**Background**

A brand that sells radio-control cars and aircraft wants its own standard-size hobby servo: a small positioning drive that turns an output arm (horn) to steer wheels or move control surfaces. It will go into kits and be sold as a replacement, so it must fit existing models. The brand has it made under contract, 200,000 a year.

**Goals**

- Torque at 6 V: 0.35 N m peak and 0.1 N m lasting.
- Pull 3 kg at 10 mm from the output axis for seconds at a time, anywhere from 4.8 to 6 V.
- Turn 60° in 0.16 s at 6 V, unloaded.
- Travel 180°, commanded by pulses of 600 to 2,400 µs every 20 ms, with hard stops within 10° beyond each end.
- Less than 2° of lost motion at the horn.

**Constraints**

- Supply: 4.8 to 6 V from the receiver, 6 W at most.
- Mass: 55 g at most.
- Tray: the body drops into a 41 × 21 mm opening. The end nearest the output has a lead notch 7.5 mm wide and 4 mm deep.
- Lugs: 2.5 mm thick, with four 4.4 mm grommet holes on 48 × 10 mm, open to the ends through 2.8 mm slots.
- The output axis lies on the centre line, 10.2 mm from the middle of the hole pattern.
- Room: 30 mm below the tray's top face and 20 mm above it, horn and its fastening included.
- Output: the 24-tooth spline, 5.8 mm across and 3 mm high, so that the brand's other horns fit.
- The supplied horn turns within a 30 mm circle and takes 1/16 inch clevis pins.
- Lead: at least 250 mm, with a three-way plug for 2.54 mm header pins, supply in the middle.
- Use: damp air and workshop or track dust. No immersion.

**Design reasoning**

**What the ratings ask of the gears**

The horn must deliver 0.35 N m and turn at 60° in 0.16 s, which is 62.5 rpm. A 17 mm brushed motor gives 1.8 mN m stalled and 19,000 rpm at 6 V. If the gears pass on 75% of the torque, the ratio must be at least 0.35 / (0.0018 × 0.75) = 259. Speed allows at most 19,000 / 62.5 = 304. I take 278, which leaves a little on both sides.

The 3 kg pull at 10 mm is 0.294 N m. At 4.8 V the motor gives four fifths of its torque, so the horn stalls at 0.30 N m. That is 2% over, on an assumed 75%.

**Fitting 278:1 over a motor**

The tray opening holds the body to 40.6 × 20.3 mm. The motor could lie down, but then a crown or worm gear must turn the drive through a right angle. Standing upright at the end away from the output, it needs only spur gears.

Three stages would save a gear. The last stage needs coarse teeth, module 0.6, and a 27-tooth wheel is already 17.0 mm across in a room about 17.6 mm wide. With an 11-tooth pinion that gives 2.45:1. The other two stages would need 10.6:1 each, and a 96-tooth wheel is 29 mm across even at module 0.3. So I use four stages: 9:51, 10:50, 9:36 and 11:27.

Gears in a row, each on its own axis, would need 9 + 9 + 9 + 11.4 = 38.4 mm between the first and last axes, before any wheel radius. I fold the train instead. The first three stages share one centre distance of 9.0 mm, so the compound gears alternate between two pins. One pin stands directly over the motor, on a small tower that bridges the motor pinion. The second gear is a hollow drum that sits over this tower.

At peak torque the last mesh carries 0.35 / 0.0081 = 43 N. Face widths grow with the load: 1.0, 1.4, 3.3 and 4.4 mm. I estimate 54 MPa at the worst root, against acetal's yield of 65, and 16 MPa at the lasting load. The second, third and output gears are acetal, which damp hardly changes. The first gear, the fastest and least loaded of the plastic gears, is PA6. Nylon swells in room air, so its wheel is moulded 0.5% small and conditioned before assembly. The motor pinion is brass, because only 0.35 mm of metal is left between tooth root and bore.

The pins are 1.5 mm hardened needle rollers. The third gear loads the long pin with 43 N and 20 N on a 10.2 mm span. That bends it to about 350 MPa and puts 42 N on its upper socket: 42 / (2.65 × 1.5) = 11 MPa on the plastic, lead-ins left out, which glass-filled nylon carries.

**The output and its angle**

The output gear runs on a hollow boss of the gear deck below and in a plain nylon bushing above. A 35 N pull at the horn's top puts 35 × 17 / 9.8 = 61 N on the bushing, about 5 MPa on its bore. A ball bearing would wear less, but at 62 rpm this load doesn't call for one.

The sensor is a 5 kΩ potentiometer under the deck, coaxial with the output. Gearing it from the side would put backlash into the feedback. Its two flats enter a socket in the output gear, where four ribs are crushed by 0.04 mm each and take up the play. The track spans 280° and the stops allow 194°. The stops are one lug on the output gear and two ribs in the top case, met 97° each side of neutral. At peak torque the lug pushes with 0.35 / 0.00615 = 57 N on 3.6 mm², 16 MPa.

One 0.8 mm board lies under the motor and potentiometer, with its parts facing the cover. The motor's tags and the potentiometer's legs are soldered straight into it, so no loose wires run to them. It carries an analog pulse-width controller, a four-transistor bridge and a trimmer for neutral. The three-wire lead leaves through a soft strain relief in the output-end wall, in line with the tray's notch.

**Three case pieces**

A tub with a lid would need a separate gear plate. I make the middle case a ring with a deck across it, so that one moulding positions the motor, both pins, the potentiometer and the output's lower bearing. The top case carries the lugs, bushing and stop ribs; the bottom cover closes the board room. All three are PA6-GF30. Four 2 × 28 screws run up from the base and form their threads in the top case. Their heads sit in the cover's cut-away corners, clear of the base.

At this volume there are 800,000 plastic gears a year, so I mould them along with the case pieces, bushing, horn and strain relief. This asks for draft, even walls and gates clear of the teeth. The motor pinion is turned and hobbed at module 0.3, our finest hob. Motor, potentiometer, pins, screws and plug are bought.

**Assembly and service**

Potentiometer and motor go in from below, the motor located by pegs and bonded. The board follows with its lead already soldered and snapped into the relief, and is soldered from the open side. The first gear comes down 0.7 mm toward the output and slides in under the tower; then both pins are pressed in. The second gear, output gear and third gear follow, greased, and then the top case with its bushing. Neutral is trimmed before the cover closes. The horn goes on last.

For repair, the horn comes off first; then the four screws free the top case and three gears lift off. The first gear is trapped until its pin is drawn.

**Against the brief**

- Peak torque: 1.8 mN m × 278 × 0.75 = 0.375 N m, to be tested. The weak place is the first gear's nylon pinion. I estimate 47 MPa there, about the yield of damp PA6, so this gear must change to acetal, its wheel moulded full size.
- Lasting 0.1 N m: tooth stress is low; motor heating is to be tested.
- 3 kg at 10 mm: 0.30 against 0.294 N m at 4.8 V, to be tested. A warming winding takes that 2%, so the motor needs more stall torque for its current.
- Speed: 0.146 s before friction, to be tested against 0.16 s.
- Travel: set for 90° each way; the span is to be tested on first articles. Stops: met, 7° beyond.
- Lost motion: the four stages add about 0.98 + 0.32 + 0.10 + 0.01 = 1.4° from tooth and bearing play. Under 2° in rotation at nominal sizes; moulding tolerances must be added. The shaft can also tilt in its bearings, which moves the horn's top sideways by up to 0.08 × (17 + 7.2) / 9.8 = 0.2 mm, or 1.1° at a 10 mm hole. A pushrod may feel up to 2.5° of both together, over the limit, so the output's bearings must fit closer than moulding alone allows, and be machined to size; to be tested.
- Supply: 6 V × 0.93 A = 5.6 W stalled; the controller's own draw and the motor's tolerance must fit in the other 0.4 W. A plain reversal at full speed would draw nearly twice that for a moment, over the limit. So the controller must first brake the motor through the bridge, which draws no motor current from the supply, and drive it the other way only once it is almost still: at 7% of full speed, 5.6 × 1.07 = 6.0 W leaves the controller nothing. This braking isn't in the model yet. How long to brake, and what that adds to a reversal, has to be tested.
- Mass: met at 49 g. The pieces and wires come to about 45 g; the rest is allowance.
- Tray: met for the body, 40.6 × 20.3 mm. The strain relief stands 3.6 mm out, inside the notch, but wires folded past it reach 3.6 + 1.2 = 4.8 mm, beyond the notch's 4 mm. Its tail must be shortened, and the way the servo drops in tested. Lugs, hole pattern and output position are as given.
- Room: met, 26.2 mm below and 17.2 mm above, to the top of the horn screw.
- Spline: met, 24 teeth, 5.8 mm across and 3 mm high. Horn: met for size, 24 mm across. A 1/16 inch pin is 1.59 mm and the holes are 1.6 mm, so that fit is to be tested on moulded parts.
- Lead: met, about 300 mm, with the plug as given.
- Damp and dust: to be tested. The seams are lapped but nothing is sealed, and the output boss has a 0.3 mm gap round the shaft. If the test fails, the boss needs a seal and the board a coating.
- Volume: moulding suits it; the tools' output is to be tested.

Two more weaknesses stay open. There is no slip clutch, so a hard knock on the horn can strip a gear; unless the brand confirms that its models cushion this, the horn needs a clutch. The plain bushing will wear before a ball bearing would; if that takes lost motion past 2°, one must replace it.

A third is a hazard: there is no fuse, so a long stall at full current could overheat the motor, which can burn someone or start a fire. So the controller must cut the motor back to the lasting load, 0.93 × 0.1 / 0.375 = 0.25 A, when a stall outlasts the few seconds of a 3 kg pull; the model lacks this so far. The horn then holds only 0.1 N m. The delay has to come from a heating test before release.

design.py (build123d, millimetres) builds the pieces and their assembly, and ends with product, the parts list, where each made piece names the folder of its shop programs. Its other words: bodies: what moves as one, the first standing still; joins: how the copies of a body hold; joints: a tree, each at 0 in the pose drawn; couples: gears, screws, belts and cables; cables: drawn only; order: each copy with the way it comes from, and how far; show: about six seconds of the product at work; yearly: how many are made in a year; spec: the ratings, loads, sizes and flows of such a product; drives: what moves each axis; tools: tool points with their payload. Part 1 of 2:

FILE: design.py
"""Standard-size analog hobby servo: three-piece case, four spur stages, potentiometer feedback."""
import math
from collections import namedtuple

from build123d import *


# Case: x runs toward the output end; the three case pieces share the origin in the middle of the base
LENGTH, WIDTH, HEIGHT = 40.6, 20.3, 35.6
CORNER_R, ROOM_CORNER_R = 1.3, 0.6
DRAFT, SIDE_DRAFT = 0.6, 0.75
WALL, TOP_WALL = 1.3, 1.0
ROOT_R = 0.3  # inside corners of the mouldings
LOWER_SEAM = 3.0
UPPER_SEAM = 24.0
SHOULDER, SHOULDER_STEP = 32.7, 0.5
EDGE_R, SOFT_EDGE_R, EDGE_BREAK = 0.2, 0.3, 0.15  # of the edges and blends on the outside
LAP_W, LAP_H, LAP_PLAY = 0.6, 0.7, 0.08  # lapped seams
SEAM_INSET = (UPPER_SEAM - LOWER_SEAM) * math.tan(math.radians(SIDE_DRAFT))
LEAD_IN, SMALL_LEAD_IN = 0.3, 0.2
SEAT_PLAY = 0.12  # on the diameter of pilots
PIN_PLAY, JOURNAL_PLAY = 0.04, 0.08  # on the diameter of the gears' bearings: the least that moulded sizes allow
END_ROOM = 0.2  # beyond what must not bottom
CRUSH_RIB_R, CRUSH = 0.4, 0.04  # ribs that take the play out of a seat, and how far each is flattened

# Case screws
SCREW_INSET = 2.5
SCREW_X, SCREW_Y = LENGTH / 2 - SCREW_INSET, WIDTH / 2 - SCREW_INSET
SCREW_D, SCREW_L, SCREW_THREAD, SCREW_PITCH = 2.0, 28.0, 8.0, 0.6
SCREW_HEAD_D, SCREW_HEAD_H = 3.4, 1.3
SCREW_CLEAR, SCREW_PILOT, PILOT_DEPTH = 2.35, 1.7, 6.4
CORES_MEET = (LOWER_SEAM + UPPER_SEAM) / 2 + LAP_H  # the long screw holes narrow toward this height
POST_R = 1.9  # corner posts round the screws
NOTCH_H, NOTCH_R = 1.4, 1.9

# Bottom cover
FLOOR = 1.1
BEVEL_W, END_BEVEL_H, SIDE_BEVEL_H = 0.5, 2.0, 0.8

# Gear train, 278 : 1, greased. The profile shift is plus on each pinion and minus on its wheel; addendum and thinning
# are the pinion's; these and the backlash are in modules. The two slow stages have next to no backlash, as their bearings
# let them part by 0.04 to 0.06; teeth and bearings leave under 1.5 degrees of play at the horn.
# The notched roots bear 54 MPa at most when stalled (acetal yields at 65), and 16 MPa at the lasting load
Stage = namedtuple("Stage", "module pinion wheel shift addendum thinning backlash face")
STAGE_1 = Stage(0.3, 9, 51, 0.4, 1.0, 0.0, 0.15, 1.0)  # no finer than the finest hob
STAGE_2 = Stage(0.3, 10, 50, 0.4, 1.0, 0.0, 0.15, 1.4)
STAGE_3 = Stage(0.4, 9, 36, 0.4, 0.8, 0.13, 0.05, 3.3)
STAGE_4 = Stage(0.6, 11, 27, 0.35, 0.8, 0.15, 0.03, 4.4)
NYLON_SWELL = 0.005  # gear 1's wheel is moulded this much under size, and grows to its module as it is conditioned before assembly
PRESSURE_ANGLE = 20
TIP_ROOM, ROOT_ROUND = 0.25, 0.55  # in modules
FACE_1, FACE_2, FACE_3, FACE_4 = (stage.face for stage in (STAGE_1, STAGE_2, STAGE_3, STAGE_4))
OUTPUT_X = 10.2
MIDDLE_X = OUTPUT_X - STAGE_4.module * (STAGE_4.pinion + STAGE_4.wheel) / 2
MOTOR_X = MIDDLE_X - STAGE_1.module * (STAGE_1.pinion + STAGE_1.wheel) / 2  # the end pin stands over the motor
TRAVEL, STOP_ANGLE = 90, 97  # each way: commanded, and until the lug meets a stop rib

# Heights of the gear stack
DECK_UNDER, DECK_TOP = 20.4, 21.6
END_PLAY, WHEEL_GAP = 0.3, 0.4  # of each stack of gears, and between wheels that overlap
GEAR_1_Z = DECK_TOP + END_PLAY
GEAR_2_Z = GEAR_1_Z + FACE_1 + WHEEL_GAP
GEAR_3_Z = GEAR_2_Z + FACE_2 + WHEEL_GAP
GEARS_TOP = GEAR_3_Z + FACE_4 + WHEEL_GAP + FACE_3
GEAR_1_H, GEAR_2_H, GEAR_3_H = GEAR_3_Z - GEAR_1_Z, GEARS_TOP - GEAR_2_Z, GEARS_TOP - GEAR_3_Z
GEAR_1_SHIFT = 0.7  # it comes down this far toward the output, and slides in under the tower
DRUM_R, DRUM_WALL, DRUM_ROOF = 4.7, 0.9, 1.2  # gear 2
DRUM_H = GEAR_2_H - FACE_3 - WHEEL_GAP
GEAR_3_DISH, GEAR_3_HUB_SINK, GEAR_3_RIM_R = 1.6, 1.4, 5.3  # the long pin's upper boss reaches down into the dish
PIN_D, LONG_PIN, SHORT_PIN, PIN_TOP = 1.5, 15.8, 9.8, 35.1  # needle rollers
LOWER_SOCKET, UPPER_SOCKET = PIN_D - 0.015, PIN_D  # the pins are pressed into the middle case; the top case slides on, size for size
PIN_BOSS_R, PIN_BOSS_FLARE = 1.8, 0.5
SHORT_BOSS_Z, LONG_BOSS_Z = GEARS_TOP + END_PLAY, GEARS_TOP - GEAR_3_HUB_SINK + END_PLAY
GEAR_BORE = PIN_D + PIN_PLAY
GATES, WELL_D, WELL_FLOOR_D = 3, 1.8, 1.4  # wells under gears 1 and 2 keep the stubs of their pin gates out of the running gaps
GEAR_1_GATE_R, GEAR_1_WELL, GEAR_2_GATE_R, GEAR_2_WELL = 3.6, 0.3, 5.3, 0.5

# Tower over the motor pinion
TOWER_R, TOWER_CUT, TOWER_ROOF, TOWER_ROOF_T, TOWER_TOP = 3.4, 0.8, 24.0, 1.3, 27.6
DRUM_HUB_Z = TOWER_TOP - GEAR_2_Z  # gear 2's hub stands on it

# Output gear, its bearings and the horn
FOOT_R, FOOT_H = 4.3, 0.7
OUTPUT_Z = GEAR_3_Z - FOOT_H  # on the shoulder of the deck's boss
STUB_BASE_R, STUB_FLAT, STUB_D, STUB_H = 3.25, 2.8, 5.4, 2.4  # the flat lets gear 1 pass
DECK_RIB_W = 1.2
HUB_R, HUB_TOP = 3.7, 33.8
RIM_R, DISH = 5.8, 1.4
LUG_W, LUG_R, LUG_TOP = 3.4, 6.9, 33.4
JOURNAL_D = 6.0
BUSH_D, BUSH_H, BUSH_SEAT = 10.0, 2.6, 10.2
BUSH_RIBS, BUSH_RIB_R, BUSH_GRIP = 6, 0.4, 0.03  # the seat's ribs are this much tight, a side
BUSH_Z = HUB_TOP + END_PLAY
SPLINE_TEETH, SPLINE_D, SPLINE_ROOT, SPLINE_Z, SPLINE_H = 24, 5.8, 5.3, 37.6, 3.0
SPLINE_GRIP, SPLINE_LEAD_IN = 0.02, 0.4  # the horn's socket is this much tight, a side
HORN_D, HORN_T, HORN_TOP, HORN_EDGE_R = 24.0, 2.2, 42.6, 0.4
HORN_Z, HORN_HUB_D, HORN_HUB_BLEND = 38.0, 8.8, 0.6
HORN_RECESS_D, HORN_RECESS = 5.7, 1.0
HORN_TURN = -3 * 360 / SPLINE_TEETH
LINK_HOLE_D, LINK_ROW, LINK_PAIR_R, LINK_PAIR_ANGLE = 1.6, (7.0, 10.0), 8.4, 20  # linkage holes, for a 1/16 inch clevis pin
HORN_SCREW_D, HORN_SCREW_L, HORN_SCREW_PITCH, HORN_SCREW_PILOT, HORN_SCREW_DEPTH, HORN_SCREW_CLEAR = 2.6, 8.0, 0.9, 2.1, 7.7, 2.8
HORN_HEAD_D, HORN_HEAD_H = 5.4, 1.8

# Top case
DECK_END, DECK_R, DECK_CORNER_R = -14.8, 8.8, 0.6
PAD_END, PAD_H, SWELL_R = -2.6, 0.3, 1.8
BULGE_R, BULGE_TOP = 6.2, 35.2
BOSS_R, BOSS_TOP, BOSS_HOLE = 6.0, 37.7, 6.6
COLLAR_R, COLLAR_H = 6.8, 0.8
STOP_T, STOP_R, STOP_END, STOP_TIE_END, STOP_Z = 2.0, 5.4, 8.6, 9.6, 31.0
TAB_SPAN, TAB_W, TAB_Z, TAB_T, TAB_CORNER_R, SLOT_CORNER_R = 53.2, 18.2, 26.2, 2.5, 0.6, 0.3
MOUNT_X, MOUNT_Y, MOUNT_D, MOUNT_SLOT = 48.0, 10.0, 4.4, 2.8  # standard servo mounting pattern, 48 x 10
TAB_RIB_W, TAB_RIB_H, TAB_RIB_END = 1.5, 1.0, 24.0
LABEL_L, LABEL_W, LABEL_R, LABEL_T, LABEL_SINK = 11.0, 16.4, 0.5, 0.2, 0.1  # gold film, unprinted
LABEL_X = (DECK_END + PAD_END) / 2

# Board
BOARD_Z, BOARD_T = 2.7, 0.8
BOARD_TOP = BOARD_Z + BOARD_T
LEDGE_Z = BOARD_Z - END_ROOM  # the cover traps the board without bending it
BOARD_X0, BOARD_X1, BOARD_W, BOARD_NOTCH_R, BOARD_HOLE = -18.7, 17.3, 17.2, 2.2, 5.4
BOARD_RIBS, BOARD_RIB_T, BOARD_RIB_Y = (3.0, 13.0), 1.4, 7.4
WIRE_HOLE, LEG_HOLE, TAG_HOLE = 0.9, 1.1, 1.8
LEAD_PADS = [(13.2, y) for y in (-2.0, 0.0, 2.0)]  # ground, supply, signal

# Motor and its pinion
MOTOR_D, MOTOR_L = 17.0, 15.8  # without its bearing bosses
MOTOR_FACE = BOARD_TOP + MOTOR_L
MOTOR_BOSS_D, MOTOR_BOSS_H, MOTOR_CAP_D, MOTOR_CAP_H = 5.0, 1.2, 16.4, 2.0
MOTOR_SHAFT_D, MOTOR_SHAFT_L, MOTOR_EDGE_R = 1.5, 4.2, 0.6
SHAFT_PLAY, TIP_CHAMFER = 0.02, 0.15  # of the bought shafts and pins
MOTOR_HOLE_D, MOTOR_HOLE_Y, MOTOR_PEG_D, MOTOR_PEG_TIP, MOTOR_PEG_H, PEG_RIB_W = 1.6, 5.0, 1.4, 1.2, 1.0, 2.2
KEY_R, KEY_ANGLE, KEY_HOLE_D = 6.0, -45, 1.8  # a third hole, on the plus tag's side, and its peg: the motor seats one way round only
TAG_Y, TAG_W, TAG_T, TAG_L = 6.2, 1.5, 0.3, 1.4
CRADLE_H, CRADLE_T, CRADLE_ARC_W, CRADLE_PAD_W = 10.0, 1.2, 11.0, 4.0
KNURL_RIDGES, KNURL_D, KNURL_W, KNURL_L = 4, 1.56, 0.1, 2.0  # straight knurl on the shaft's end
PINION_H, PINION_BORE, PINION_CHAMFER = 2.5, MOTOR_SHAFT_D, 0.2  # only the knurl is tight, so that the thin hub stays elastic
PINION_D = STAGE_1.module * (STAGE_1.pinion + 2 * STAGE_1.addendum + 2 * STAGE_1.shift)

# Potentiometer
POT_D, POT_H, POT_FLOOR, POT_BUSH_D, POT_BUSH_H = 13.0, 5.5, 1.0, 4.0, 3.0
POT_SHAFT_D, POT_FLATS, POT_SHAFT_TOP, POT_FLAT_L = 3.0, 1.8, 30.4, 3.4
POT_SHOULDER_ROOM = 0.4  # over the ends of the flats, so that the output gear's thrust goes to the deck's boss
POT_RIB_PITCH = 1.5  # two crush ribs on each flat of the gear's socket keep backlash out of the feedback
POT_PEG_X, POT_PEG_D, POT_PEG_H = 5.2, 1.5, 1.0
POT_SEAT_D, POT_RING_D, POT_RING_H, POT_BOSS_R = 13.3, 15.4, 4.0, 2.1
POT_LEG_W, POT_LEGS = 0.7, [(x, -5.4) for x in (-2.2, 0.0, 2.2)]  # ground, wiper, reference (the clockwise end); they reach through the board
POT_PADS = [(OUTPUT_X + x, y) for x, y in POT_LEGS]
POT_SCREW_R, POT_SCREW_ANGLE, POT_SCREW_L, POT_HEAD_D = 8.7, 150, 5.0, 6.0
POT_SCREW_AT = (OUTPUT_X + POT_SCREW_R * math.cos(math.radians(POT_SCREW_ANGLE)), POT_SCREW_R * math.sin(math.radians(POT_SCREW_ANGLE)))
POT_BACK = DECK_UNDER - POT_H
POT_BOSS_Z = POT_BACK + END_ROOM  # the screw's head reaches the body before the boss

# Lead, strain relief and plug
WIRE_D = 1.2
NECK_W, NECK_H, FLANGE, FLANGE_T = 5.8, 4.4, 0.7, 1.0
NECK_SQUEEZE, WIRE_SQUEEZE = 0.6, 0.15  # the cover squeezes the relief, and the relief the wires
SLIT, SLIT_MOUTH_Y, SLIT_MOUTH_ANGLE = 0.5, 2.5, 30  # the lead is snapped in from the side; the squeeze shuts the slit
TAIL_L, TAIL_W, TAIL_H, TAIL_R, TAIL_TAPER = 2.6, 6.4, 4.0, 1.3, 8
LEAD_Z = LOWER_SEAM + NECK_H / 2
PLUG_L, PLUG_W, PLUG_T, PLUG_PITCH, PLUG_ENTRY = 14.0, 7.9, 2.7, 2.54, 3.0  # mates with a 2.54 mm pin header
PLUG_KEY, PLUG_SOCKET, PLUG_CRIMP = 0.6, 1.0, 1.6
LATCH_X, LATCH_L, LATCH_W, LATCH_DEPTH = 9.1, 3.0, 1.3, 0.5  # windows for the sockets' latches
COIL_X, COIL_Y, COIL_R = 22.0, 34.0, 16.0
PLUG_X, PLUG_Y = COIL_X - 2, COIL_Y - 2.5

BELOW = (Align.CENTER, Align.CENTER, Align.MAX)
ABOVE = (Align.CENTER, Align.CENTER, Align.MIN)
SCREWS = [(sx * SCREW_X, sy * SCREW_Y) for sx in (-1, 1) for sy in (-1, 1)]
LINK_HOLES = [*((r, half) for r in LINK_ROW for half in (0, 180)), *((LINK_PAIR_R, half + side * LINK_PAIR_ANGLE) for half in (90, 270) for side in (-1, 1))]


def polar(r, angle):
    return r * math.cos(angle), r * math.sin(angle)


def level(z, x=0.0, y=0.0):
    return Plane.XY.offset(z).shift_origin((x, y, z))


def outline(z, inset=0.0):
    """The case's plan at height z, set in from its widest line."""
    with BuildSketch(level(z)) as plan:
        RectangleRounded(LENGTH - 2 * inset, WIDTH - 2 * inset, max(CORNER_R - inset, 0.4))
    return plan.sketch


def corners(z, r):
    """The four corners, each rounded by r about its screw."""
    with BuildSketch(level(z)) as plan:
        with GridLocations(LENGTH, WIDTH, 2, 2):
            RectangleRounded(2 * (SCREW_INSET + r), 2 * (SCREW_INSET + r), r)
    return plan.sketch


def room(z, inset, post_r=POST_R):
    """The plan inside the walls, between the corner posts."""
    with BuildSketch(level(z)) as plan:
        Rectangle(LENGTH - 2 * inset, WIDTH - 2 * inset)
        add(corners(0, post_r), mode=Mode.SUBTRACT)
        fillet([v for v in plan.vertices() if abs(v.X) > LENGTH / 2 - inset - 0.01 or abs(v.Y) > WIDTH / 2 - inset - 0.01], ROOM_CORNER_R)
    return plan.sketch


def deck_plan(z, inset=0.0):
    """The raised deck of the top case: square at the motor end, round about the output."""
    r, end = DECK_R - inset, DECK_END + inset
    with BuildSketch(level(z)) as plan:
        with BuildLine():
            Polyline((OUTPUT_X, r), (end, r), (end, -r), (OUTPUT_X, -r))
            ThreePointArc((OUTPUT_X, -r), (OUTPUT_X + r, 0), (OUTPUT_X, r))
        make_face()
        fillet(plan.vertices().group_by(Axis.X)[0], DECK_CORNER_R)
    return plan.sketch


def disc(z, r, x=0.0, y=0.0):
    with BuildSketch(level(z, x, y)) as plan:
        Circle(r)
    return plan.sketch


def teeth(z, module, count, shift, addendum, dedendum, thinning, first):
    """An involute spur gear's outline with fully rounded roots; one tooth points toward the angle first."""
    alpha = math.radians(PRESSURE_ANGLE)
    pitch_r = module * count / 2
    base_r, tip_r, root_r = pitch_r * math.cos(alpha), pitch_r + module * (addendum + shift), pitch_r - module * (dedendum - shift)
    at_base = (math.pi / 2 + 2 * shift * math.tan(alpha) - thinning) / count + math.tan(alpha) - alpha
    rolls = [math.sqrt(max(r * r / base_r**2 - 1, 0)) for r in (root_r + ROOT_ROUND * module, tip_r)]
    flank = [(base_r * math.hypot(1, t), at_base - t + math.atan(t)) for t in (rolls[0] + (rolls[1] - rolls[0]) * k for k in (0, 0.4, 0.7, 1))]
    step, edges = 2 * math.pi / count, []
    for k in range(count):
        mid = math.radians(first) + k * step
        rise, fall = [polar(r, mid - a) for r, a in flank], [polar(r, mid + a) for r, a in flank[::-1]]
        edges += [Edge.make_spline([Vector(p) for p in rise]), Edge.make_three_point_arc(rise[-1], polar(tip_r, mid), fall[0]),
                  Edge.make_spline([Vector(p) for p in fall]), Edge.make_three_point_arc(fall[-1], polar(root_r, mid + step / 2), polar(flank[0][0], mid + step - flank[0][1]))]
    return Face(Wire(edges)).moved(Location((0, 0, z)))


def pinion(z, stage, toward):
    """A stage's pinion, with a tooth toward its wheel."""
    return teeth(z, stage.module, stage.pinion, stage.shift, stage.addendum, 1 + TIP_ROOM, stage.thinning, toward)


def wheel(z, stage, toward):
    """A stage's wheel, with a gap toward its pinion."""
    return teeth(z, stage.module, stage.wheel, -stage.shift, 1, stage.addendum + TIP_ROOM, stage.backlash - stage.thinning, toward + 180 / stage.wheel)


def spline(z, grip=0.0):
    """The output's serration, shrunk by grip."""
    step = 2 * math.pi / SPLINE_TEETH
    tooth = ((SPLINE_ROOT, -0.42), (SPLINE_D, -0.1), (SPLINE_D, 0.1), (SPLINE_ROOT, 0.42))
    with BuildSketch(level(z)) as plan:
        Polygon(*[polar(d / 2 - grip, (k + part) * step) for k in range(SPLINE_TEETH) for d, part in tooth], align=None)
    return plan.sketch


def flatted(z, play=0.0):
    """The potentiometer shaft's section across its two flats."""
    with BuildSketch(level(z)) as plan:
        Circle((POT_SHAFT_D + play) / 2)
        Rectangle(2 * POT_SHAFT_D, POT_FLATS + play, mode=Mode.INTERSECT)
    return plan.sketch


def drafted(plan, height, angle=DRAFT):
    """A level plan drawn up (or down) by height, its sides leaning in by angle."""
    solids = []
    for face in plan.faces():
        prism = Solid.extrude(face, (0, 0, height))
        sides = [f for f in prism.faces() if abs(f.normal_at().Z) < 0.5]
        solids.append(prism.draft(sides, Plane(face.center(), z_dir=(0, 0, height)), angle))
    return solids


def pocket(plan, height):
    """A drafted hollow from a level plan, rounded at its far end."""
    hollow = drafted(plan, height)[0]
    return hollow.fillet(ROOT_R, hollow.edges().group_by(Axis.Z)[-1 if height > 0 else 0])


def softened(body, r):
    """The body with its top edges rounded."""
    return body.solid().fillet(r, body.edges().group_by(Axis.Z)[-1])


def mouth(d, size=LEAD_IN):
    """A hole's lead-in: its wide end on z = 0, its narrow end below."""
    return Solid.make_cone(d / 2, d / 2 + size, size, Plane.XY.offset(-size))


def under_mouth(d, size=LEAD_IN):
    """The lead-in of a hole that is entered from below."""
    return Solid.make_cone(d / 2 + size, d / 2, size)


def rings(builder, r):
    """The round edges of radius r, from the lowest up."""
    return builder.edges().filter_by(GeomType.CIRCLE).filter_by(lambda e: abs(e.radius - r) < 0.001).sort_by(Axis.Z)


def edges_at(builder, z):
    """The edges that lie level at height z."""
    return builder.edges().filter_by(lambda e: all(abs(e.position_at(t).Z - z) < 0.001 for t in (0, 0.5, 1)))


def pinion_room():
    """The bore that pilots the motor and rises into the tower."""
    return drafted(disc(MOTOR_FACE, (MOTOR_BOSS_D + SEAT_PLAY) / 2, MOTOR_X), TOWER_ROOF - MOTOR_FACE)[0]


def passage(x):
    """The way for the three wires, side by side, a little tighter than they are, and the slit that leads into it."""
    flare = (NECK_W - SLIT_MOUTH_Y) * math.tan(math.radians(SLIT_MOUTH_ANGLE))
    with BuildSketch(Plane.YZ.offset(x)) as plan:
        Polygon((0, 0), (NECK_W, 0), (NECK_W, SLIT / 2 + flare), (SLIT_MOUTH_Y, SLIT / 2), (0, SLIT / 2), align=None)
        mirror(about=Plane.XZ)
        SlotCenterToCenter(2 * WIRE_D, WIRE_D - WIRE_SQUEEZE)
    return plan.sketch


def make_bottom_cover():
    with BuildPart() as cover:
        add(drafted(outline(LOWER_SEAM), -LOWER_SEAM))
        for plane, half, high, reach in ((Plane.XZ, LENGTH / 2, END_BEVEL_H, WIDTH), (Plane.YZ, WIDTH / 2, SIDE_BEVEL_H, LENGTH)):
            with BuildSketch(plane):
                Polygon((half - BEVEL_W, 0), (half, 0), (half, high), align=None)
                mirror(about=Plane.YZ)
            extrude(amount=reach, both=True, mode=Mode.SUBTRACT)
        extrude(corners(0, NOTCH_R), NOTCH_H, mode=Mode.SUBTRACT)
        # lip, tray and the ledges under the board's corners
        extrude(outline(LOWER_SEAM, LAP_W + LAP_PLAY), LAP_H)
        chamfer(cover.edges().group_by(Axis.Z)[-1], SMALL_LEAD_IN)
        extrude(room(LEDGE_Z, WALL), LOWER_SEAM + LAP_H - LEDGE_Z, mode=Mode.SUBTRACT)
        add(pocket(room(LEDGE_Z, WALL, NOTCH_R + FLOOR), FLOOR - LEDGE_Z), mode=Mode.SUBTRACT)
        with Locations((LENGTH / 2, 0, LOWER_SEAM)):
            Box(4 * WALL, NECK_W + 2 * FLANGE, LAP_H, align=ABOVE, mode=Mode.SUBTRACT)
        with Locations(*SCREWS):
            Cylinder(SCREW_CLEAR / 2, 2 * LOWER_SEAM, align=ABOVE, mode=Mode.SUBTRACT)
    return cover.part


def make_middle_case():
    lip_top, motor_r = UPPER_SEAM + LAP_H, (MOTOR_D + SEAT_PLAY) / 2
    with BuildPart() as case:
        # shell and deck, with a lip above
        extrude(outline(LOWER_SEAM), UPPER_SEAM - LOWER_SEAM, taper=SIDE_DRAFT)
        chamfer(edges_at(case, UPPER_SEAM), EDGE_BREAK)
        extrude(outline(UPPER_SEAM, SEAM_INSET + LAP_W + LAP_PLAY), LAP_H)
        chamfer(case.edges().group_by(Axis.Z)[-1], SMALL_LEAD_IN)
        add(pocket(room(lip_top, SEAM_INSET + WALL), DECK_TOP - lip_top), mode=Mode.SUBTRACT)
        add(pocket(room(LOWER_SEAM, WALL), DECK_UNDER - LOWER_SEAM), mode=Mode.SUBTRACT)
        # ribs that hold the board down
        with BuildSketch(level(DECK_UNDER), mode=Mode.PRIVATE) as ribs:
            with Locations(*[(x, BOARD_RIB_Y) for x in BOARD_RIBS]):
                Rectangle(BOARD_RIB_T, WIDTH / 2 - WALL / 2 - BOARD_RIB_Y, align=(Align.CENTER, Align.MIN))
            mirror(about=Plane.XZ)
        add(drafted(ribs.sketch, BOARD_TOP - DECK_UNDER))
        # rebate for the cover's lip, and the lead's notch
        with BuildSketch(level(LOWER_SEAM)):
            add(outline(0, LAP_W))
            add(room(0, WALL + LAP_PLAY, POST_R + LAP_PLAY), mode=Mode.SUBTRACT)
        extrude(amount=LAP_H, mode=Mode.SUBTRACT)
        with Locations((LENGTH / 2, 0, LOWER_SEAM)):
            Box(4 * WALL, NECK_W, NECK_H, align=ABOVE, mode=Mode.SUBTRACT)
        # motor cradle: an arc across the case and a pad on each of three walls
        with BuildSketch(level(DECK_UNDER, MOTOR_X), mode=Mode.PRIVATE) as cradle:
            with Locations((motor_r, 0)):
                Rectangle(motor_r, CRADLE_ARC_W)
            with PolarLocations(motor_r, 3, 90, 270):
                Rectangle(CRADLE_PAD_W, CRADLE_PAD_W)
            Circle(motor_r + CRADLE_T, mode=Mode.INTERSECT)
            Circle(motor_r, mode=Mode.SUBTRACT)
        add(drafted(cradle.sketch, -CRADLE_H))
        with BuildSketch(level(DECK_UNDER, MOTOR_X)):  # foot under the long pin's socket
            with Locations((MIDDLE_X - MOTOR_X, 0)):
                Circle(PIN_BOSS_R)
            Circle(motor_r + CRADLE_T / 2, mode=Mode.SUBTRACT)
        extrude(amount=PIN_TOP - LONG_PIN - FLOOR - DECK_UNDER)
        with Locations((MOTOR_X, 0, DECK_UNDER - CRADLE_H)):
            add(under_mouth(2 * motor_r), mode=Mode.SUBTRACT)
        # motor seat with its two pegs and the key peg, and the wall of the long pin's socket
        with BuildSketch(level(MOTOR_FACE, MOTOR_X)):
            Circle(TOWER_R)
            SlotCenterToCenter(2 * MOTOR_HOLE_Y, PEG_RIB_W, rotation=90)
            with PolarLocations(KEY_R / 2, 1, KEY_ANGLE):
                SlotCenterToCenter(KEY_R, PEG_RIB_W)
            with Locations((MIDDLE_X - MOTOR_X, 0)):
                Circle(PIN_BOSS_R)
        extrude(amount=DECK_UNDER - MOTOR_FACE)
        with Locations((MOTOR_X, 0, MOTOR_FACE)), Locations((0, MOTOR_HOLE_Y), (0, -MOTOR_HOLE_Y), polar(KEY_R, math.radians(KEY_ANGLE))):
            Cone(MOTOR_PEG_TIP / 2, MOTOR_PEG_D / 2, MOTOR_PEG_H, align=BELOW)
        # tower over the motor pinion, open toward gear 1
        extrude(disc(DECK_TOP, TOWER_R, MOTOR_X), TOWER_ROOF + TOWER_ROOF_T - DECK_TOP, taper=DRAFT)
        with Locations((MOTOR_X + TOWER_CUT, 0, DECK_TOP)):
            Box(TOWER_R, 2 * TOWER_R, 2 * TOWER_R, align=(Align.MIN, Align.CENTER, Align.MIN), mode=Mode.SUBTRACT)
        add(pinion_room(), mode=Mode.SUBTRACT)
        extrude(disc(TOWER_ROOF, PIN_BOSS_R, MOTOR_X), TOWER_TOP - TOWER_ROOF, taper=DRAFT)
        # pin sockets
        extrude(disc(DECK_TOP, PIN_BOSS_R, MIDDLE_X), GEAR_1_Z - DECK_TOP)
        for x, top, length in ((MIDDLE_X, GEAR_1_Z, LONG_PIN), (MOTOR_X, TOWER_TOP, SHORT_PIN)):
            with Locations((x, 0, top)):
                Hole(LOWER_SOCKET / 2, top - PIN_TOP + length)
                add(mouth(LOWER_SOCKET, SMALL_LEAD_IN), mode=Mode.SUBTRACT)
        # the output gear's lower journal, braced by a rib across the deck
        extrude(disc(DECK_TOP, STUB_BASE_R, OUTPUT_X), OUTPUT_Z - DECK_TOP, taper=DRAFT)
        extrude(disc(OUTPUT_Z, STUB_D / 2, OUTPUT_X), STUB_H)
        chamfer(rings(case, STUB_D / 2)[-1], LEAD_IN)
        fillet(rings(case, STUB_BASE_R), ROOT_R)
        with Locations((OUTPUT_X - STUB_FLAT, 0, DECK_TOP)):
            Box(STUB_BASE_R, 2 * STUB_BASE_R, OUTPUT_Z - DECK_TOP, align=(Align.MAX, Align.CENTER, Align.MIN), mode=Mode.SUBTRACT)
        with Locations((OUTPUT_X, 0, DECK_TOP)):
            Box(DECK_RIB_W, WIDTH - 2 * WALL, LAP_H, align=ABOVE)
        # potentiometer seat: ring, screw boss, pilot and peg hole
        add(drafted(disc(DECK_UNDER, POT_RING_D / 2, OUTPUT_X), -POT_RING_H))
        add(drafted(disc(DECK_UNDER, POT_BOSS_R, *POT_SCREW_AT), POT_BOSS_Z - DECK_UNDER))
        extrude(disc(POT_BACK, POT_SEAT_D / 2, OUTPUT_X), POT_H, taper=DRAFT, mode=Mode.SUBTRACT)
        extrude(disc(DECK_UNDER, (POT_BUSH_D + SEAT_PLAY) / 2, OUTPUT_X), POT_BUSH_H + END_ROOM, mode=Mode.SUBTRACT)
        extrude(disc(DECK_UNDER, POT_SHAFT_D / 2 + SEAT_PLAY, OUTPUT_X), OUTPUT_Z + STUB_H - DECK_UNDER, mode=Mode.SUBTRACT)
        extrude(disc(DECK_UNDER, (POT_PEG_D + SEAT_PLAY) / 2, OUTPUT_X + POT_PEG_X), DECK_TOP - DECK_UNDER, mode=Mode.SUBTRACT)
        extrude(disc(POT_BACK, SCREW_PILOT / 2, *POT_SCREW_AT), POT_H + END_ROOM, mode=Mode.SUBTRACT)
        for at, d in (((OUTPUT_X, 0, DECK_UNDER), POT_BUSH_D + SEAT_PLAY), ((MOTOR_X, 0, MOTOR_FACE), MOTOR_BOSS_D), ((*POT_SCREW_AT, POT_BOSS_Z), SCREW_PILOT)):
            with Locations(at):
                add(under_mouth(d), mode=Mode.SUBTRACT)
        # screw holes, cored from both ends
        waist = SCREW_CLEAR / 2 - (lip_top - CORES_MEET) * math.tan(math.radians(DRAFT))
        with Locations(*[(x, y, CORES_MEET) for x, y in SCREWS]):
            Cone(waist, SCREW_CLEAR / 2, lip_top - CORES_MEET, align=ABOVE, mode=Mode.SUBTRACT)
            Cone(SCREW_CLEAR / 2, waist, lip_top - CORES_MEET, align=BELOW, mode=Mode.SUBTRACT)
    return case.part


def make_top_case():
    lap_top, roof, pad_top, ledge, tab_top = UPPER_SEAM + LAP_H, HEIGHT - TOP_WALL, HEIGHT + PAD_H, SHOULDER - SHOULDER_STEP, TAB_Z + TAB_T
    with BuildPart() as case:
        # skirt and stepped shoulder
        extrude(outline(UPPER_SEAM, SEAM_INSET), TAB_Z - UPPER_SEAM)
        extrude(outline(TAB_Z, SEAM_INSET), ledge - TAB_Z, taper=DRAFT)
        fillet(edges_at(case, ledge), EDGE_R)
        extrude(outline(ledge, SEAM_INSET + SHOULDER_STEP), SHOULDER_STEP)
        fillet(edges_at(case, SHOULDER), EDGE_R)
        # deck, label pad, swelling over the middle pin, bulge over gear 2
        extrude(deck_plan(SHOULDER), pad_top - SHOULDER, taper=DRAFT)
        with Locations((PAD_END, 0, HEIGHT)):
            Box(LENGTH, WIDTH, PAD_H, align=(Align.MIN, Align.CENTER, Align.MIN), mode=Mode.SUBTRACT)
        chamfer([e for z in (HEIGHT, pad_top) for e in case.edges().filter_by_position(Axis.Z, z - 0.01, z + 0.01) if abs(e.center().X - PAD_END) > 0.01], EDGE_BREAK)
        with BuildSketch(level(HEIGHT, PAD_END)):
            SlotCenterToCenter(2 * (MIDDLE_X - PAD_END), 2 * SWELL_R)
        extrude(amount=PAD_H)
        with Locations((LABEL_X, 0, pad_top)):
            Box(LABEL_L + SEAT_PLAY, LABEL_W + SEAT_PLAY, LABEL_SINK, align=BELOW, mode=Mode.SUBTRACT)
        extrude(disc(SHOULDER, BULGE_R, MOTOR_X), BULGE_TOP - SHOULDER, taper=DRAFT)
        fillet(edges_at(case, BULGE_TOP).filter_by(GeomType.CIRCLE), SOFT_EDGE_R)
        fillet(case.faces().filter_by(Plane.XY).filter_by_position(Axis.Z, SHOULDER - 0.01, SHOULDER + 0.01)[0].inner_wires()[0].edges(), EDGE_R)
        # output boss
        with BuildSketch(Plane.XZ.shift_origin((OUTPUT_X, 0, HEIGHT))) as boss:
            Rectangle(COLLAR_R, COLLAR_H, align=Align.MIN)
            Rectangle(BOSS_R, BOSS_TOP - HEIGHT, align=Align.MIN)
            fillet([boss.vertices().group_by(Axis.Y)[k].sort_by(Axis.X)[-1] for k in (1, 2)], SOFT_EDGE_R)
        revolve(axis=Axis((OUTPUT_X, 0, 0), (0, 0, 1)))
        # mounting tabs, with their slotted holes and a rib
        with BuildSketch(level(TAB_Z)) as tabs:
            RectangleRounded(TAB_SPAN, TAB_W, TAB_CORNER_R)
            with GridLocations(MOUNT_X, MOUNT_Y, 2, 2):
                Circle(MOUNT_D / 2, mode=Mode.SUBTRACT)
            with GridLocations(TAB_SPAN, MOUNT_Y, 2, 2):
                Rectangle(TAB_SPAN - MOUNT_X, MOUNT_SLOT, mode=Mode.SUBTRACT)
            fillet([v for v in tabs.vertices() if abs(v.X) > TAB_SPAN / 2 - 0.01 and abs(v.Y) < (MOUNT_Y + MOUNT_D) / 2], SLOT_CORNER_R)
        add(softened(extrude(amount=TAB_T, mode=Mode.PRIVATE), EDGE_R))
        with BuildSketch(level(tab_top)):
            SlotOverall(2 * TAB_RIB_END, TAB_RIB_W)
        add(softened(extrude(amount=TAB_RIB_H, taper=10, mode=Mode.PRIVATE), SOFT_EDGE_R))
        # gear room
        add(pocket(room(UPPER_SEAM, SEAM_INSET + TOP_WALL), SHOULDER - TOP_WALL - UPPER_SEAM), mode=Mode.SUBTRACT)
        extrude(outline(UPPER_SEAM, SEAM_INSET + LAP_W), LAP_H, mode=Mode.SUBTRACT)
        add(pocket(deck_plan(tab_top, TOP_WALL), roof - tab_top), mode=Mode.SUBTRACT)
        add(pocket(disc(SHOULDER - TOP_WALL, BULGE_R - TOP_WALL, MOTOR_X), BULGE_TOP - SHOULDER), mode=Mode.SUBTRACT)
        # stop ribs for the output gear's lug, tied to the deck's wall and to the skirt
        for reach, height in ((STOP_END, roof - STOP_Z), (STOP_TIE_END, TOP_WALL)):
            with BuildSketch(level(STOP_Z, OUTPUT_X)):
                with Locations(Rotation(0, 0, STOP_ANGLE) * Pos(STOP_R, LUG_W / 2)):
                    Rectangle(reach - STOP_R, STOP_T, align=Align.MIN)
                mirror(about=Plane.XZ)
            extrude(amount=height)
        # bushing seat and pin sockets
        extrude(disc(BUSH_Z, BUSH_SEAT / 2 + TOP_WALL, OUTPUT_X), roof - BUSH_Z)
        with BuildSketch(level(BUSH_Z, OUTPUT_X)):
            Circle(BUSH_SEAT / 2)
            with PolarLocations(BUSH_SEAT / 2, BUSH_RIBS, 180 / BUSH_RIBS):
                Circle(BUSH_RIB_R, mode=Mode.SUBTRACT)
            Circle(BUSH_D / 2 - BUSH_GRIP)
        extrude(amount=BUSH_H, mode=Mode.SUBTRACT)
        extrude(disc(BUSH_Z, BOSS_HOLE / 2, OUTPUT_X), BOSS_TOP - BUSH_Z, mode=Mode.SUBTRACT)
        with Locations((OUTPUT_X, 0, BUSH_Z)):
            add(under_mouth(BUSH_D), mode=Mode.SUBTRACT)
        for x, z in ((MIDDLE_X, LONG_BOSS_Z), (MOTOR_X, SHORT_BOSS_Z)):
            with Locations((x, 0, z)):
                Cone(PIN_BOSS_R, PIN_BOSS_R + PIN_BOSS_FLARE, roof - z, align=ABOVE)
                Cylinder(UPPER_SOCKET / 2, PIN_TOP + END_ROOM - z, align=ABOVE, mode=Mode.SUBTRACT)
                add(under_mouth(UPPER_SOCKET, SMALL_LEAD_IN), mode=Mode.SUBTRACT)
        # pilot holes of the case screws
        with Locations(*[(x, y, lap_top) for x, y in SCREWS]):
            Cylinder(SCREW_PILOT / 2, PILOT_DEPTH, align=ABOVE, mode=Mode.SUBTRACT)
            add(under_mouth(SCREW_PILOT), mode=Mode.SUBTRACT)
    return case.part


def make_label():
    with BuildPart() as label:
        with BuildSketch():
            RectangleRounded(LABEL_L, LABEL_W, LABEL_R)
        extrude(amount=LABEL_T)
    return label.part


def make_motor_pinion():
    with BuildPart() as gear:
        Cylinder(PINION_D / 2, PINION_H, align=ABOVE)
        chamfer(gear.edges().filter_by(GeomType.CIRCLE), PINION_CHAMFER)
        Hole(PINION_BORE / 2)
        add(under_mouth(PINION_BORE, PINION_CHAMFER / 2), mode=Mode.SUBTRACT)
        extrude(pinion(0, STAGE_1, 0), PINION_H, mode=Mode.INTERSECT)
    return gear.part


def make_gear_1():
    with BuildPart() as gear:
        extrude(wheel(0, STAGE_1._replace(module=STAGE_1.module * (1 - NYLON_SWELL)), 180), FACE_1)
        extrude(pinion(FACE_1, STAGE_2, 180), GEAR_1_H - FACE_1)
        Hole(GEAR_BORE / 2)
        with PolarLocations(GEAR_1_GATE_R, GATES):
            Cone(WELL_D / 2, WELL_FLOOR_D / 2, GEAR_1_WELL, align=ABOVE, mode=Mode.SUBTRACT)
        fillet(rings(gear, WELL_FLOOR_D / 2), ROOT_R)
    return gear.part


def make_gear_2():
    with BuildPart() as gear:
        extrude(wheel(0, STAGE_2, 0), FACE_2)
        extrude(disc(FACE_2, DRUM_R), DRUM_H - FACE_2, taper=1)
        fillet([gear.edges().sort_by(Axis.Z)[-1], *rings(gear, DRUM_R)], ROOT_R)
        extrude(pinion(DRUM_H, STAGE_3, 0), GEAR_2_H - DRUM_H)
        add(pocket(disc(0, DRUM_R - DRUM_WALL), DRUM_H - DRUM_ROOF), mode=Mode.SUBTRACT)
        # the hub carries the bore on down inside the drum
        extrude(disc(DRUM_HUB_Z, PIN_BOSS_R), DRUM_H - DRUM_ROOF - DRUM_HUB_Z)
        fillet(rings(gear, PIN_BOSS_R)[-1], ROOT_R)
        Hole(GEAR_BORE / 2)
        with Locations((0, 0, DRUM_HUB_Z)):
            add(under_mouth(GEAR_BORE, SMALL_LEAD_IN), mode=Mode.SUBTRACT)
        with PolarLocations(GEAR_2_GATE_R, GATES):
            Cone(WELL_D / 2, WELL_FLOOR_D / 2, GEAR_2_WELL, align=ABOVE, mode=Mode.SUBTRACT)
        fillet(rings(gear, WELL_FLOOR_D / 2), ROOT_R)
    return gear.part


def make_gear_3():
    with BuildPart() as gear:
        extrude(pinion(0, STAGE_4, 0), GEAR_3_H - FACE_3)
        extrude(wheel(GEAR_3_H - FACE_3, STAGE_3, 180), FACE_3)
        add(pocket(disc(GEAR_3_H, GEAR_3_RIM_R), -GEAR_3_DISH), mode=Mode.SUBTRACT)
        extrude(disc(GEAR_3_H - GEAR_3_DISH, PIN_BOSS_R), GEAR_3_DISH - GEAR_3_HUB_SINK)
        Hole(GEAR_BORE / 2)
        add(under_mouth(GEAR_BORE, SMALL_LEAD_IN), mode=Mode.SUBTRACT)
    return gear.part


def make_output_gear():
    top, hub, tip = FOOT_H + FACE_4, HUB_TOP - OUTPUT_Z, SPLINE_Z + SPLINE_H - OUTPUT_Z
    with BuildPart() as gear:
        extrude(disc(0, FOOT_R), FOOT_H)
        extrude(wheel(FOOT_H, STAGE_4, 180), FACE_4)
        add(pocket(disc(top, RIM_R), -DISH), mode=Mode.SUBTRACT)
        extrude(disc(top - DISH, HUB_R), hub - top + DISH, taper=DRAFT)
        fillet(rings(gear, HUB_R), ROOT_R)
        # stop lug, from the hub to the rim
        with BuildSketch(level(top - DISH)):
            Rectangle(LUG_R, LUG_W, align=(Align.MIN, Align.CENTER))
        extrude(amount=LUG_TOP - OUTPUT_Z - top + DISH)
        # journal and spline
        extrude(disc(hub, JOURNAL_D / 2), SPLINE_Z - HUB_TOP)
        extrude(spline(SPLINE_Z - OUTPUT_Z), SPLINE_H)
        with BuildSketch(Plane.XZ):
            Polygon((SPLINE_D / 2 - 2 * LEAD_IN, tip + LEAD_IN), (SPLINE_D / 2 + LEAD_IN, tip - 2 * LEAD_IN), (SPLINE_D / 2 + LEAD_IN, tip + LEAD_IN), align=None)
        revolve(axis=Axis.Z, mode=Mode.SUBTRACT)
        # lower bearing, potentiometer socket, pilot hole of the horn screw
        extrude(disc(0, (STUB_D + JOURNAL_PLAY) / 2), STUB_H + END_ROOM, mode=Mode.SUBTRACT)
        extrude(disc(0, POT_SHAFT_D / 2 + SEAT_PLAY), POT_SHAFT_TOP - POT_FLAT_L + POT_SHOULDER_ROOM - OUTPUT_Z, mode=Mode.SUBTRACT)
        with BuildSketch():
            add(flatted(0, 2 * SEAT_PLAY))
            with GridLocations(POT_RIB_PITCH, POT_FLATS + 2 * (CRUSH_RIB_R - CRUSH), 2, 2):
                Circle(CRUSH_RIB_R, mode=Mode.SUBTRACT)
        extrude(amount=POT_SHAFT_TOP + 2 * END_ROOM - OUTPUT_Z, mode=Mode.SUBTRACT)
        with Locations((0, 0, tip)):
            Hole(HORN_SCREW_PILOT / 2, HORN_SCREW_DEPTH)
            add(mouth(HORN_SCREW_PILOT), mode=Mode.SUBTRACT)
    return gear.part


def make_bushing():
    with BuildPart() as bush:
        Cylinder(BUSH_D / 2, BUSH_H, align=ABOVE)
        Hole((JOURNAL_D + JOURNAL_PLAY) / 2)
        chamfer(bush.edges().filter_by(GeomType.CIRCLE), SMALL_LEAD_IN)
    return bush.part


def make_horn():
    top, seat = HORN_TOP - HORN_Z, SPLINE_Z + SPLINE_H - HORN_Z
    with BuildPart() as horn:
        extrude(disc(top - HORN_T, HORN_D / 2), HORN_T, taper=1)
        fillet(horn.edges().sort_by(Axis.Z)[-1], HORN_EDGE_R)
        add(drafted(disc(top - HORN_T, HORN_HUB_D / 2), HORN_T - top, 2))
        fillet(rings(horn, HORN_HUB_D / 2), HORN_HUB_BLEND)
        extrude(spline(0, SPLINE_GRIP), seat, mode=Mode.SUBTRACT)
        add(under_mouth(SPLINE_ROOT, SPLINE_LEAD_IN), mode=Mode.SUBTRACT)
        with Locations((0, 0, top)):
            CounterBoreHole(HORN_SCREW_CLEAR / 2, HORN_RECESS_D / 2, HORN_RECESS)
        # linkage holes
        with Locations(*[polar(r, math.radians(angle)) for r, angle in LINK_HOLES]):
            Hole(LINK_HOLE_D / 2)
        chamfer(rings(horn, LINK_HOLE_D / 2), EDGE_BREAK)
    return horn.part


def make_strain_relief():
    """Along x, with the case's outer face at x = 0."""
    with BuildPart() as relief:
        for x in (-WALL - FLANGE_T - SEAT_PLAY, 0):
            with BuildSketch(Plane.YZ.offset(x)):
                RectangleRounded(NECK_W + 2 * FLANGE - SEAT_PLAY, NECK_H + 2 * FLANGE, FLANGE)
            extrude(amount=FLANGE_T)
        with Locations((-WALL / 2, 0)):
            Box(WALL + FLANGE_T, NECK_W, NECK_H + NECK_SQUEEZE)
        with BuildSketch(Plane.YZ.offset(FLANGE_T)):
            RectangleRounded(TAIL_W, TAIL_H, TAIL_R)
        extrude(amount=TAIL_L, taper=TAIL_TAPER)
        extrude(passage(0), 2 * TAIL_L, both=True, mode=Mode.SUBTRACT)
    return relief.part


def make_board():
    """Bare board, parts side up; it is fitted parts side down."""
    with BuildPart() as board:
        with BuildSketch():
            with Locations(((BOARD_X0 + BOARD_X1) / 2, 0)):
                Rectangle(BOARD_X1 - BOARD_X0, BOARD_W)
            add(corners(0, BOARD_NOTCH_R), mode=Mode.SUBTRACT)
            with Locations((MOTOR_X, 0)):
                Circle(BOARD_HOLE / 2, mode=Mode.SUBTRACT)
            with Locations((MOTOR_X, TAG_Y), (MOTOR_X, -TAG_Y)):
                Circle(TAG_HOLE / 2, mode=Mode.SUBTRACT)
            for pads, hole in ((LEAD_PADS, WIRE_HOLE), (POT_PADS, LEG_HOLE)):
                with Locations(*[(x, -y) for x, y in pads]):
                    Circle(hole / 2, mode=Mode.SUBTRACT)
        extrude(amount=BOARD_T)
    return board.part


def make_motor():
    """Can and end cap, with the front face on z = 0. With plus on the tag at -y the shaft turns clockwise, seen from the front."""
    with BuildPart() as motor:
        Cylinder(MOTOR_D / 2, MOTOR_L - MOTOR_CAP_H, align=BELOW)
        fillet(motor.edges().sort_by(Axis.Z)[-1], MOTOR_EDGE_R)
        extrude(disc(-MOTOR_L, MOTOR_CAP_D / 2), MOTOR_CAP_H)
        extrude(disc(0, MOTOR_BOSS_D / 2), MOTOR_BOSS_H)
        extrude(disc(-MOTOR_L, MOTOR_BOSS_D / 2), -MOTOR_BOSS_H)
        chamfer([motor.edges().sort_by(Axis.Z)[k] for k in (0, -1)], LEAD_IN)
        with Locations((0, TAG_Y, -MOTOR_L), (0, -TAG_Y, -MOTOR_L)):
            Box(TAG_W, TAG_T, TAG_L, align=BELOW)
        with Locations((0, MOTOR_HOLE_Y), (0, -MOTOR_HOLE_Y)):
            Hole(MOTOR_HOLE_D / 2, 2 * MOTOR_PEG_H)
        with PolarLocations(KEY_R, 1, KEY_ANGLE):
            Hole(KEY_HOLE_D / 2, 2 * MOTOR_PEG_H)
        extrude(disc(-MOTOR_L, MOTOR_SHAFT_D / 2 + SHAFT_PLAY), MOTOR_L + MOTOR_BOSS_H, mode=Mode.SUBTRACT)
    return motor.part


def make_motor_shaft():
    with BuildPart() as shaft:
        extrude(disc(-MOTOR_L, MOTOR_SHAFT_D / 2), MOTOR_L + MOTOR_SHAFT_L)
        chamfer(shaft.edges().sort_by(Axis.Z)[-1], TIP_CHAMFER)
        with BuildSketch(level(MOTOR_SHAFT_L - LEAD_IN - KNURL_L)):
            with PolarLocations(MOTOR_SHAFT_D / 2, KNURL_RIDGES, 180 / KNURL_RIDGES):
                Circle(KNURL_W / 2)
            Circle(KNURL_D / 2, mode=Mode.INTERSECT)
        extrude(amount=KNURL_L)
    return shaft.part


def make_potentiometer():
    """Body with bush, peg and three long legs; the front face on z = 0."""
    with BuildPart() as pot:
        Cylinder(POT_D / 2, POT_H, align=BELOW)
        chamfer(pot.edges().sort_by(Axis.Z)[-1], LEAD_IN)
        extrude(disc(0, POT_BUSH_D / 2), POT_BUSH_H)
        extrude(disc(0, POT_PEG_D / 2, POT_PEG_X), POT_PEG_H)
        with Locations(*[(x, y, -POT_H) for x, y in POT_LEGS]):
            Box(POT_LEG_W, TAG_T, POT_BACK - BOARD_TOP + TAG_L, align=BELOW)
        chamfer(pot.edges().filter_by(Axis.Y).group_by(Axis.Z)[0], SMALL_LEAD_IN)
        extrude(disc(POT_FLOOR - POT_H, POT_SHAFT_D / 2 + SHAFT_PLAY), POT_H + POT_BUSH_H, mode=Mode.SUBTRACT)
    return pot.part


def make_potentiometer_shaft():
    flat_z = POT_SHAFT_TOP - POT_FLAT_L - DECK_UNDER
    with BuildPart() as shaft:
        extrude(disc(POT_FLOOR - POT_H, POT_SHAFT_D / 2), flat_z + POT_H - POT_FLOOR)
        extrude(flatted(flat_z), POT_FLAT_L)
        chamfer(shaft.edges().group_by(Axis.Z)[-1], LEAD_IN)
    return shaft.part


def pin(length):
    with BuildPart() as roller:
        Cylinder(PIN_D / 2, length, align=BELOW)
        chamfer(roller.edges().filter_by(GeomType.CIRCLE), TIP_CHAMFER)
    return roller.part


def make_long_pin():
    return pin(LONG_PIN)


def make_short_pin():
    return pin(SHORT_PIN)


def screw(d, length, head_d, head_h):
    """A cross-recessed pan-head screw: the head bears on z = 0."""
    with BuildPart() as part:
        with BuildSketch(Plane.XZ):
            with BuildLine():
                Polyline((0, head_h), (0, -length), (d / 2 - 0.3, -length), (d / 2, 0.5 - length), (d / 2, 0), (head_d / 2, 0), (head_d / 2, 0.4 * head_h))
                TangentArc((0, head_h), (head_d / 2, 0.4 * head_h), tangent=(1, 0))
            make_face()
        revolve(axis=Axis.Z)
        for plane in (Plane.XZ, Plane.YZ):
            with BuildSketch(plane):
                Polygon((-0.6 * d, head_h), (-0.2 * d, 0.1), (0.2 * d, 0.1), (0.6 * d, head_h), align=None)
            extrude(amount=0.125 * d, both=True, mode=Mode.SUBTRACT)
    return part.part


def make_case_screw():
    return screw(SCREW_D, SCREW_L, SCREW_HEAD_D, SCREW_HEAD_H)


def make_horn_screw():
    return screw(HORN_SCREW_D, HORN_SCREW_L, HORN_HEAD_D, HORN_HEAD_H)


def make_potentiometer_screw():
    return screw(SCREW_D, POT_SCREW_L, POT_HEAD_D, SCREW_HEAD_H)


def make_plug():
    """The wires enter at x = 0; two bevelled edges key it."""
    with BuildPart() as plug:
        Box(PLUG_L, PLUG_W, PLUG_T, align=(Align.MIN, Align.CENTER, Align.MIN))
        chamfer(plug.edges().filter_by(Axis.X).group_by(Axis.Z)[-1], PLUG_KEY)
        with Locations((PLUG_L, 0, PLUG_T / 2)):
            with GridLocations(0, PLUG_PITCH, 1, 3):
                Box(PLUG_L, PLUG_SOCKET, PLUG_SOCKET, mode=Mode.SUBTRACT)
        with Locations((0, 0, PLUG_T / 2)):
            with GridLocations(0, PLUG_PITCH, 1, 3):
                Box(2 * PLUG_ENTRY, PLUG_CRIMP, PLUG_CRIMP, mode=Mode.SUBTRACT)
        with Locations((LATCH_X, 0, PLUG_T)):
            with GridLocations(0, PLUG_PITCH, 1, 3):
                Box(LATCH_L, LATCH_W, LATCH_DEPTH, align=BELOW, mode=Mode.SUBTRACT)
    return plug.part

if __name__ == "__main__":
    case_screw = make_case_screw()
    assembly = Compound(children=[
        Location() * make_middle_case(),  # Middle case-1
        Location() * make_top_case(),  # Top case-1
        Location() * make_bottom_cover(),  # Bottom cover-1
        *[Location((x, y, NOTCH_H), (180, 0, 0)) * case_screw for x, y in SCREWS],  # Case screw
        Location((LABEL_X, 0, HEIGHT + PAD_H - LABEL_SINK)) * make_label(),  # Label-1
        Location((MOTOR_X, 0, MOTOR_FACE)) * make_motor(),  # Motor-1
        Location((MOTOR_X, 0, MOTOR_FACE)) * make_motor_shaft(),  # Motor shaft-1
        Location((MOTOR_X, 0, MOTOR_FACE + MOTOR_SHAFT_L - PINION_H)) * make_motor_pinion(),  # Motor pinion-1
        Location((MIDDLE_X, 0, PIN_TOP)) * make_long_pin(),  # Long pin-1
        Location((MOTOR_X, 0, PIN_TOP)) * make_short_pin(),  # Short pin-1
        Location((MIDDLE_X, 0, GEAR_1_Z)) * make_gear_1(),  # First gear-1
        Location((MOTOR_X, 0, GEAR_2_Z)) * make_gear_2(),  # Second gear-1
        Location((MIDDLE_X, 0, GEAR_3_Z)) * make_gear_3(),  # Third gear-1
        Location((OUTPUT_X, 0, OUTPUT_Z)) * make_output_gear(),  # Output gear-1
        Location((OUTPUT_X, 0, BUSH_Z)) * make_bushing(),  # Bushing-1
        Location((OUTPUT_X, 0, HORN_Z), (0, 0, HORN_TURN)) * make_horn(),  # Horn-1
        Location((OUTPUT_X, 0, HORN_TOP - HORN_RECESS)) * make_horn_screw(),  # Horn screw-1
        Location((OUTPUT_X, 0, DECK_UNDER)) * make_potentiometer(),  # Potentiometer-1
        Location((OUTPUT_X, 0, DECK_UNDER)) * make_potentiometer_shaft(),  # Potentiometer shaft-1
        Location((*POT_SCREW_AT, POT_BACK), (180, 0, 0)) * make_potentiometer_screw(),  # Potentiometer screw-1
        Location((0, 0, BOARD_TOP), (180, 0, 0)) * make_board(),  # Board-1
        Location((LENGTH / 2, 0, LEAD_Z)) * make_strain_relief(),  # Strain relief-1
        Location((PLUG_X, PLUG_Y, 0)) * make_plug(),  # Plug-1
    ])

CASE = {"material": "PA6-GF30", "finish": "#262524 plastic"}
NYLON = {"material": "PA6", "finish": "#ecebe2 plastic"}
ACETAL = {"material": "acetal (POM)", "finish": "white plastic"}  # the three loaded gears, greased: damp neither weakens acetal nor swells it into the backlash
MOTOR = "brushed DC motor 17 mm, 6 V, 19000 rpm, 1.8 mN m and 0.93 A stalled, knurled 1.5 mm shaft"
POT = "servo potentiometer 13 mm, 5k linear over 280 degrees, flatted 3 mm shaft, long legs for a board"


def thread(d, pitch, start, end):
    return [{"male": True, "d": d, "pitch": -pitch, "from": [0, 0, -start], "to": [0, 0, -end]}]


def hinge(name, x, z, **more):
    return {"name": name, "type": "hinge", "on": "case", "moves": name, "at": [x, 0, z], "axis": [0, 0, 1], **more}


def mesh(follows, drive, stage, follower, driver):
    return {"follows": follows, "drive": drive, "ratio": -stage.wheel / stage.pinion, "between": [follower, driver]}


def lead_wire(k, colour):
    """Wire k (-1, 0, 1) of the flat lead: from its pad through the strain relief, round the coil and into the plug."""
    side, tail = k * WIRE_D, LENGTH / 2 + FLANGE_T + TAIL_L
    way = [([*LEAD_PADS[k + 1], BOARD_TOP], [0.6, 0, 0.8]), ([LENGTH / 2 - WALL - 2 * FLANGE_T, side, LEAD_Z], [1, 0, 0]), ([tail, side, LEAD_Z], [1, 0, 0]), ([tail + 5 - side, 5, LEAD_Z], [0, 1, 0])]
    for step in range(16):
        angle = math.radians(60 * step - 30)
        x, y = polar(COIL_R - side, angle)
        way.append(([COIL_X + x, COIL_Y + y, WIRE_D / 2 + 0.05 + (15 - step) * (WIRE_D + 0.15) / 6], [-math.sin(angle), math.cos(angle), 0]))
    way += [([PLUG_X - 6, PLUG_Y + side, WIRE_D / 2 + 0.05], [1, 0, 0]), *[([x, PLUG_Y + k * PLUG_PITCH, PLUG_T / 2], [1, 0, 0]) for x in (PLUG_X, PLUG_X + PLUG_ENTRY)]]
    return {"d": WIRE_D, "finish": f"{colour} plastic", "through": [["case", *point] for point in way]}


UP, DOWN = [0, 0, 1], [0, 0, -1]
LINK_X, LINK_Y = polar(LINK_ROW[1], math.radians(HORN_TURN))
product = {
    "name": "Standard analog hobby servo",
    "yearly": 200000,
    "pieces": {
        "Middle case": {"folder": "middle_case", **CASE},
        "Top case": {"folder": "top_case", **CASE},
        "Bottom cover": {"folder": "bottom_cover", **CASE},
        "Label": {"folder": "label", "material": "PET", "finish": "#bd8c4e plastic"},
        "Motor pinion": {"folder": "motor_pinion", "material": "brass C360", "finish": "brass"},
        "First gear": {"folder": "gear_1", **NYLON},
        "Second gear": {"folder": "gear_2", **ACETAL},
        "Third gear": {"folder": "gear_3", **ACETAL},
        "Output gear": {"folder": "output_gear", **ACETAL},
        "Bushing": {"folder": "bushing", **NYLON},
        "Horn": {"folder": "horn", "material": "PA6", "finish": "#e6e6e8 plastic"},
        "Strain relief": {"folder": "strain_relief", "material": "TPE", "finish": "black rubber"},
        "Board": {"folder": "board", "material": "FR4", "finish": "green plastic"},
        "Motor": {"bought": MOTOR, "material": "steel", "finish": "zinc steel", "grams": 16.7},
        "Motor shaft": {"bought": MOTOR, "material": "steel", "finish": "steel", "grams": 0.3},
        "Potentiometer": {"bought": POT, "finish": "#3b4a42 plastic", "grams": 2.4},
        "Potentiometer shaft": {"bought": POT, "material": "steel", "finish": "steel", "grams": 0.6},
        "Long pin": {"bought": "needle roller 1.5 x 15.8, hardened and ground", "material": "bearing steel 100Cr6", "finish": "steel", "grams": 0.22},
        "Short pin": {"bought": "needle roller 1.5 x 9.8, hardened and ground", "material": "bearing steel 100Cr6", "finish": "steel", "grams": 0.14},
        "Case screw": {"bought": "thread-forming screw for plastics 2 x 28, small pan head, cross recess", "material": "steel", "finish": "zinc steel", "grams": 0.7,
                       "threads": thread(SCREW_D, SCREW_PITCH, SCREW_L - SCREW_THREAD, SCREW_L)},
        "Horn screw": {"bought": "thread-forming screw for plastics 2.6 x 8, truss head, cross recess", "material": "steel", "finish": "blackened steel", "grams": 0.5,
                       "threads": thread(HORN_SCREW_D, HORN_SCREW_PITCH, 0, HORN_SCREW_L)},
        "Potentiometer screw": {"bought": "thread-forming screw for plastics 2 x 5, washer head, cross recess", "material": "steel", "finish": "zinc steel", "grams": 0.25,
                                "threads": thread(SCREW_D, SCREW_PITCH, 0, POT_SCREW_L)},
        "Plug": {"bought": "keyed 3-way servo plug for supply and signal, 2.54 mm, 6 V 3 A, with crimp sockets", "finish": "black plastic", "grams": 0.6},
    },
    "bodies": {
        "case": ["Middle case-1"],
        "output": ["Output gear-1", "Horn-1", "Horn screw-1", "Potentiometer shaft-1"],
        "third gear": ["Third gear-1"],
        "second gear": ["Second gear-1"],
        "first gear": ["First gear-1"],
        "rotor": ["Motor shaft-1", "Motor pinion-1"],
    },
    "joints": [
        # The range is the controller's; the lug meets its ribs a little further on, at STOP_ANGLE
        hinge("output", OUTPUT_X, BUSH_Z, range=[-TRAVEL, TRAVEL]),
        hinge("third gear", MIDDLE_X, GEAR_3_Z),
        hinge("second gear", MOTOR_X, TOWER_TOP),
        hinge("first gear", MIDDLE_X, GEAR_1_Z),
        hinge("rotor", MOTOR_X, MOTOR_FACE),
    ],
    "joins": [
        ["Motor pinion-1", "Motor shaft-1", "press"],
        ["Long pin-1", "Middle case-1", "press"],
        ["Short pin-1", "Middle case-1", "press"],
        ["Bushing-1", "Top case-1", "press"],
        ["Horn-1", "Output gear-1", "press"],
        ["Motor-1", "Middle case-1", "glue"],
        ["Motor-1", "Board-1", "solder"],
        ["Potentiometer-1", "Board-1", "solder"],
        ["Label-1", "Top case-1", "glue"],
    ],
    "couples": [
        mesh("third gear", "output", STAGE_4, "Third gear-1", "Output gear-1"),
        mesh("second gear", "third gear", STAGE_3, "Second gear-1", "Third gear-1"),
        mesh("first gear", "second gear", STAGE_2, "First gear-1", "Second gear-1"),
        mesh("rotor", "first gear", STAGE_1, "Motor pinion-1", "First gear-1"),
    ],
    # 1.8 mN m x 278 x 0.75 = 0.37 N m at 6 V and 0.30 at 4.8 V; 60 degrees take 0.15 s at 6 V and 0.19 s at 4.8 V.
    "drives": [{"joint": "output", "by": ["Motor-1", "Motor shaft-1"], "rated": 0.1, "peak": 0.35, "speed": 375, "brake": False}],
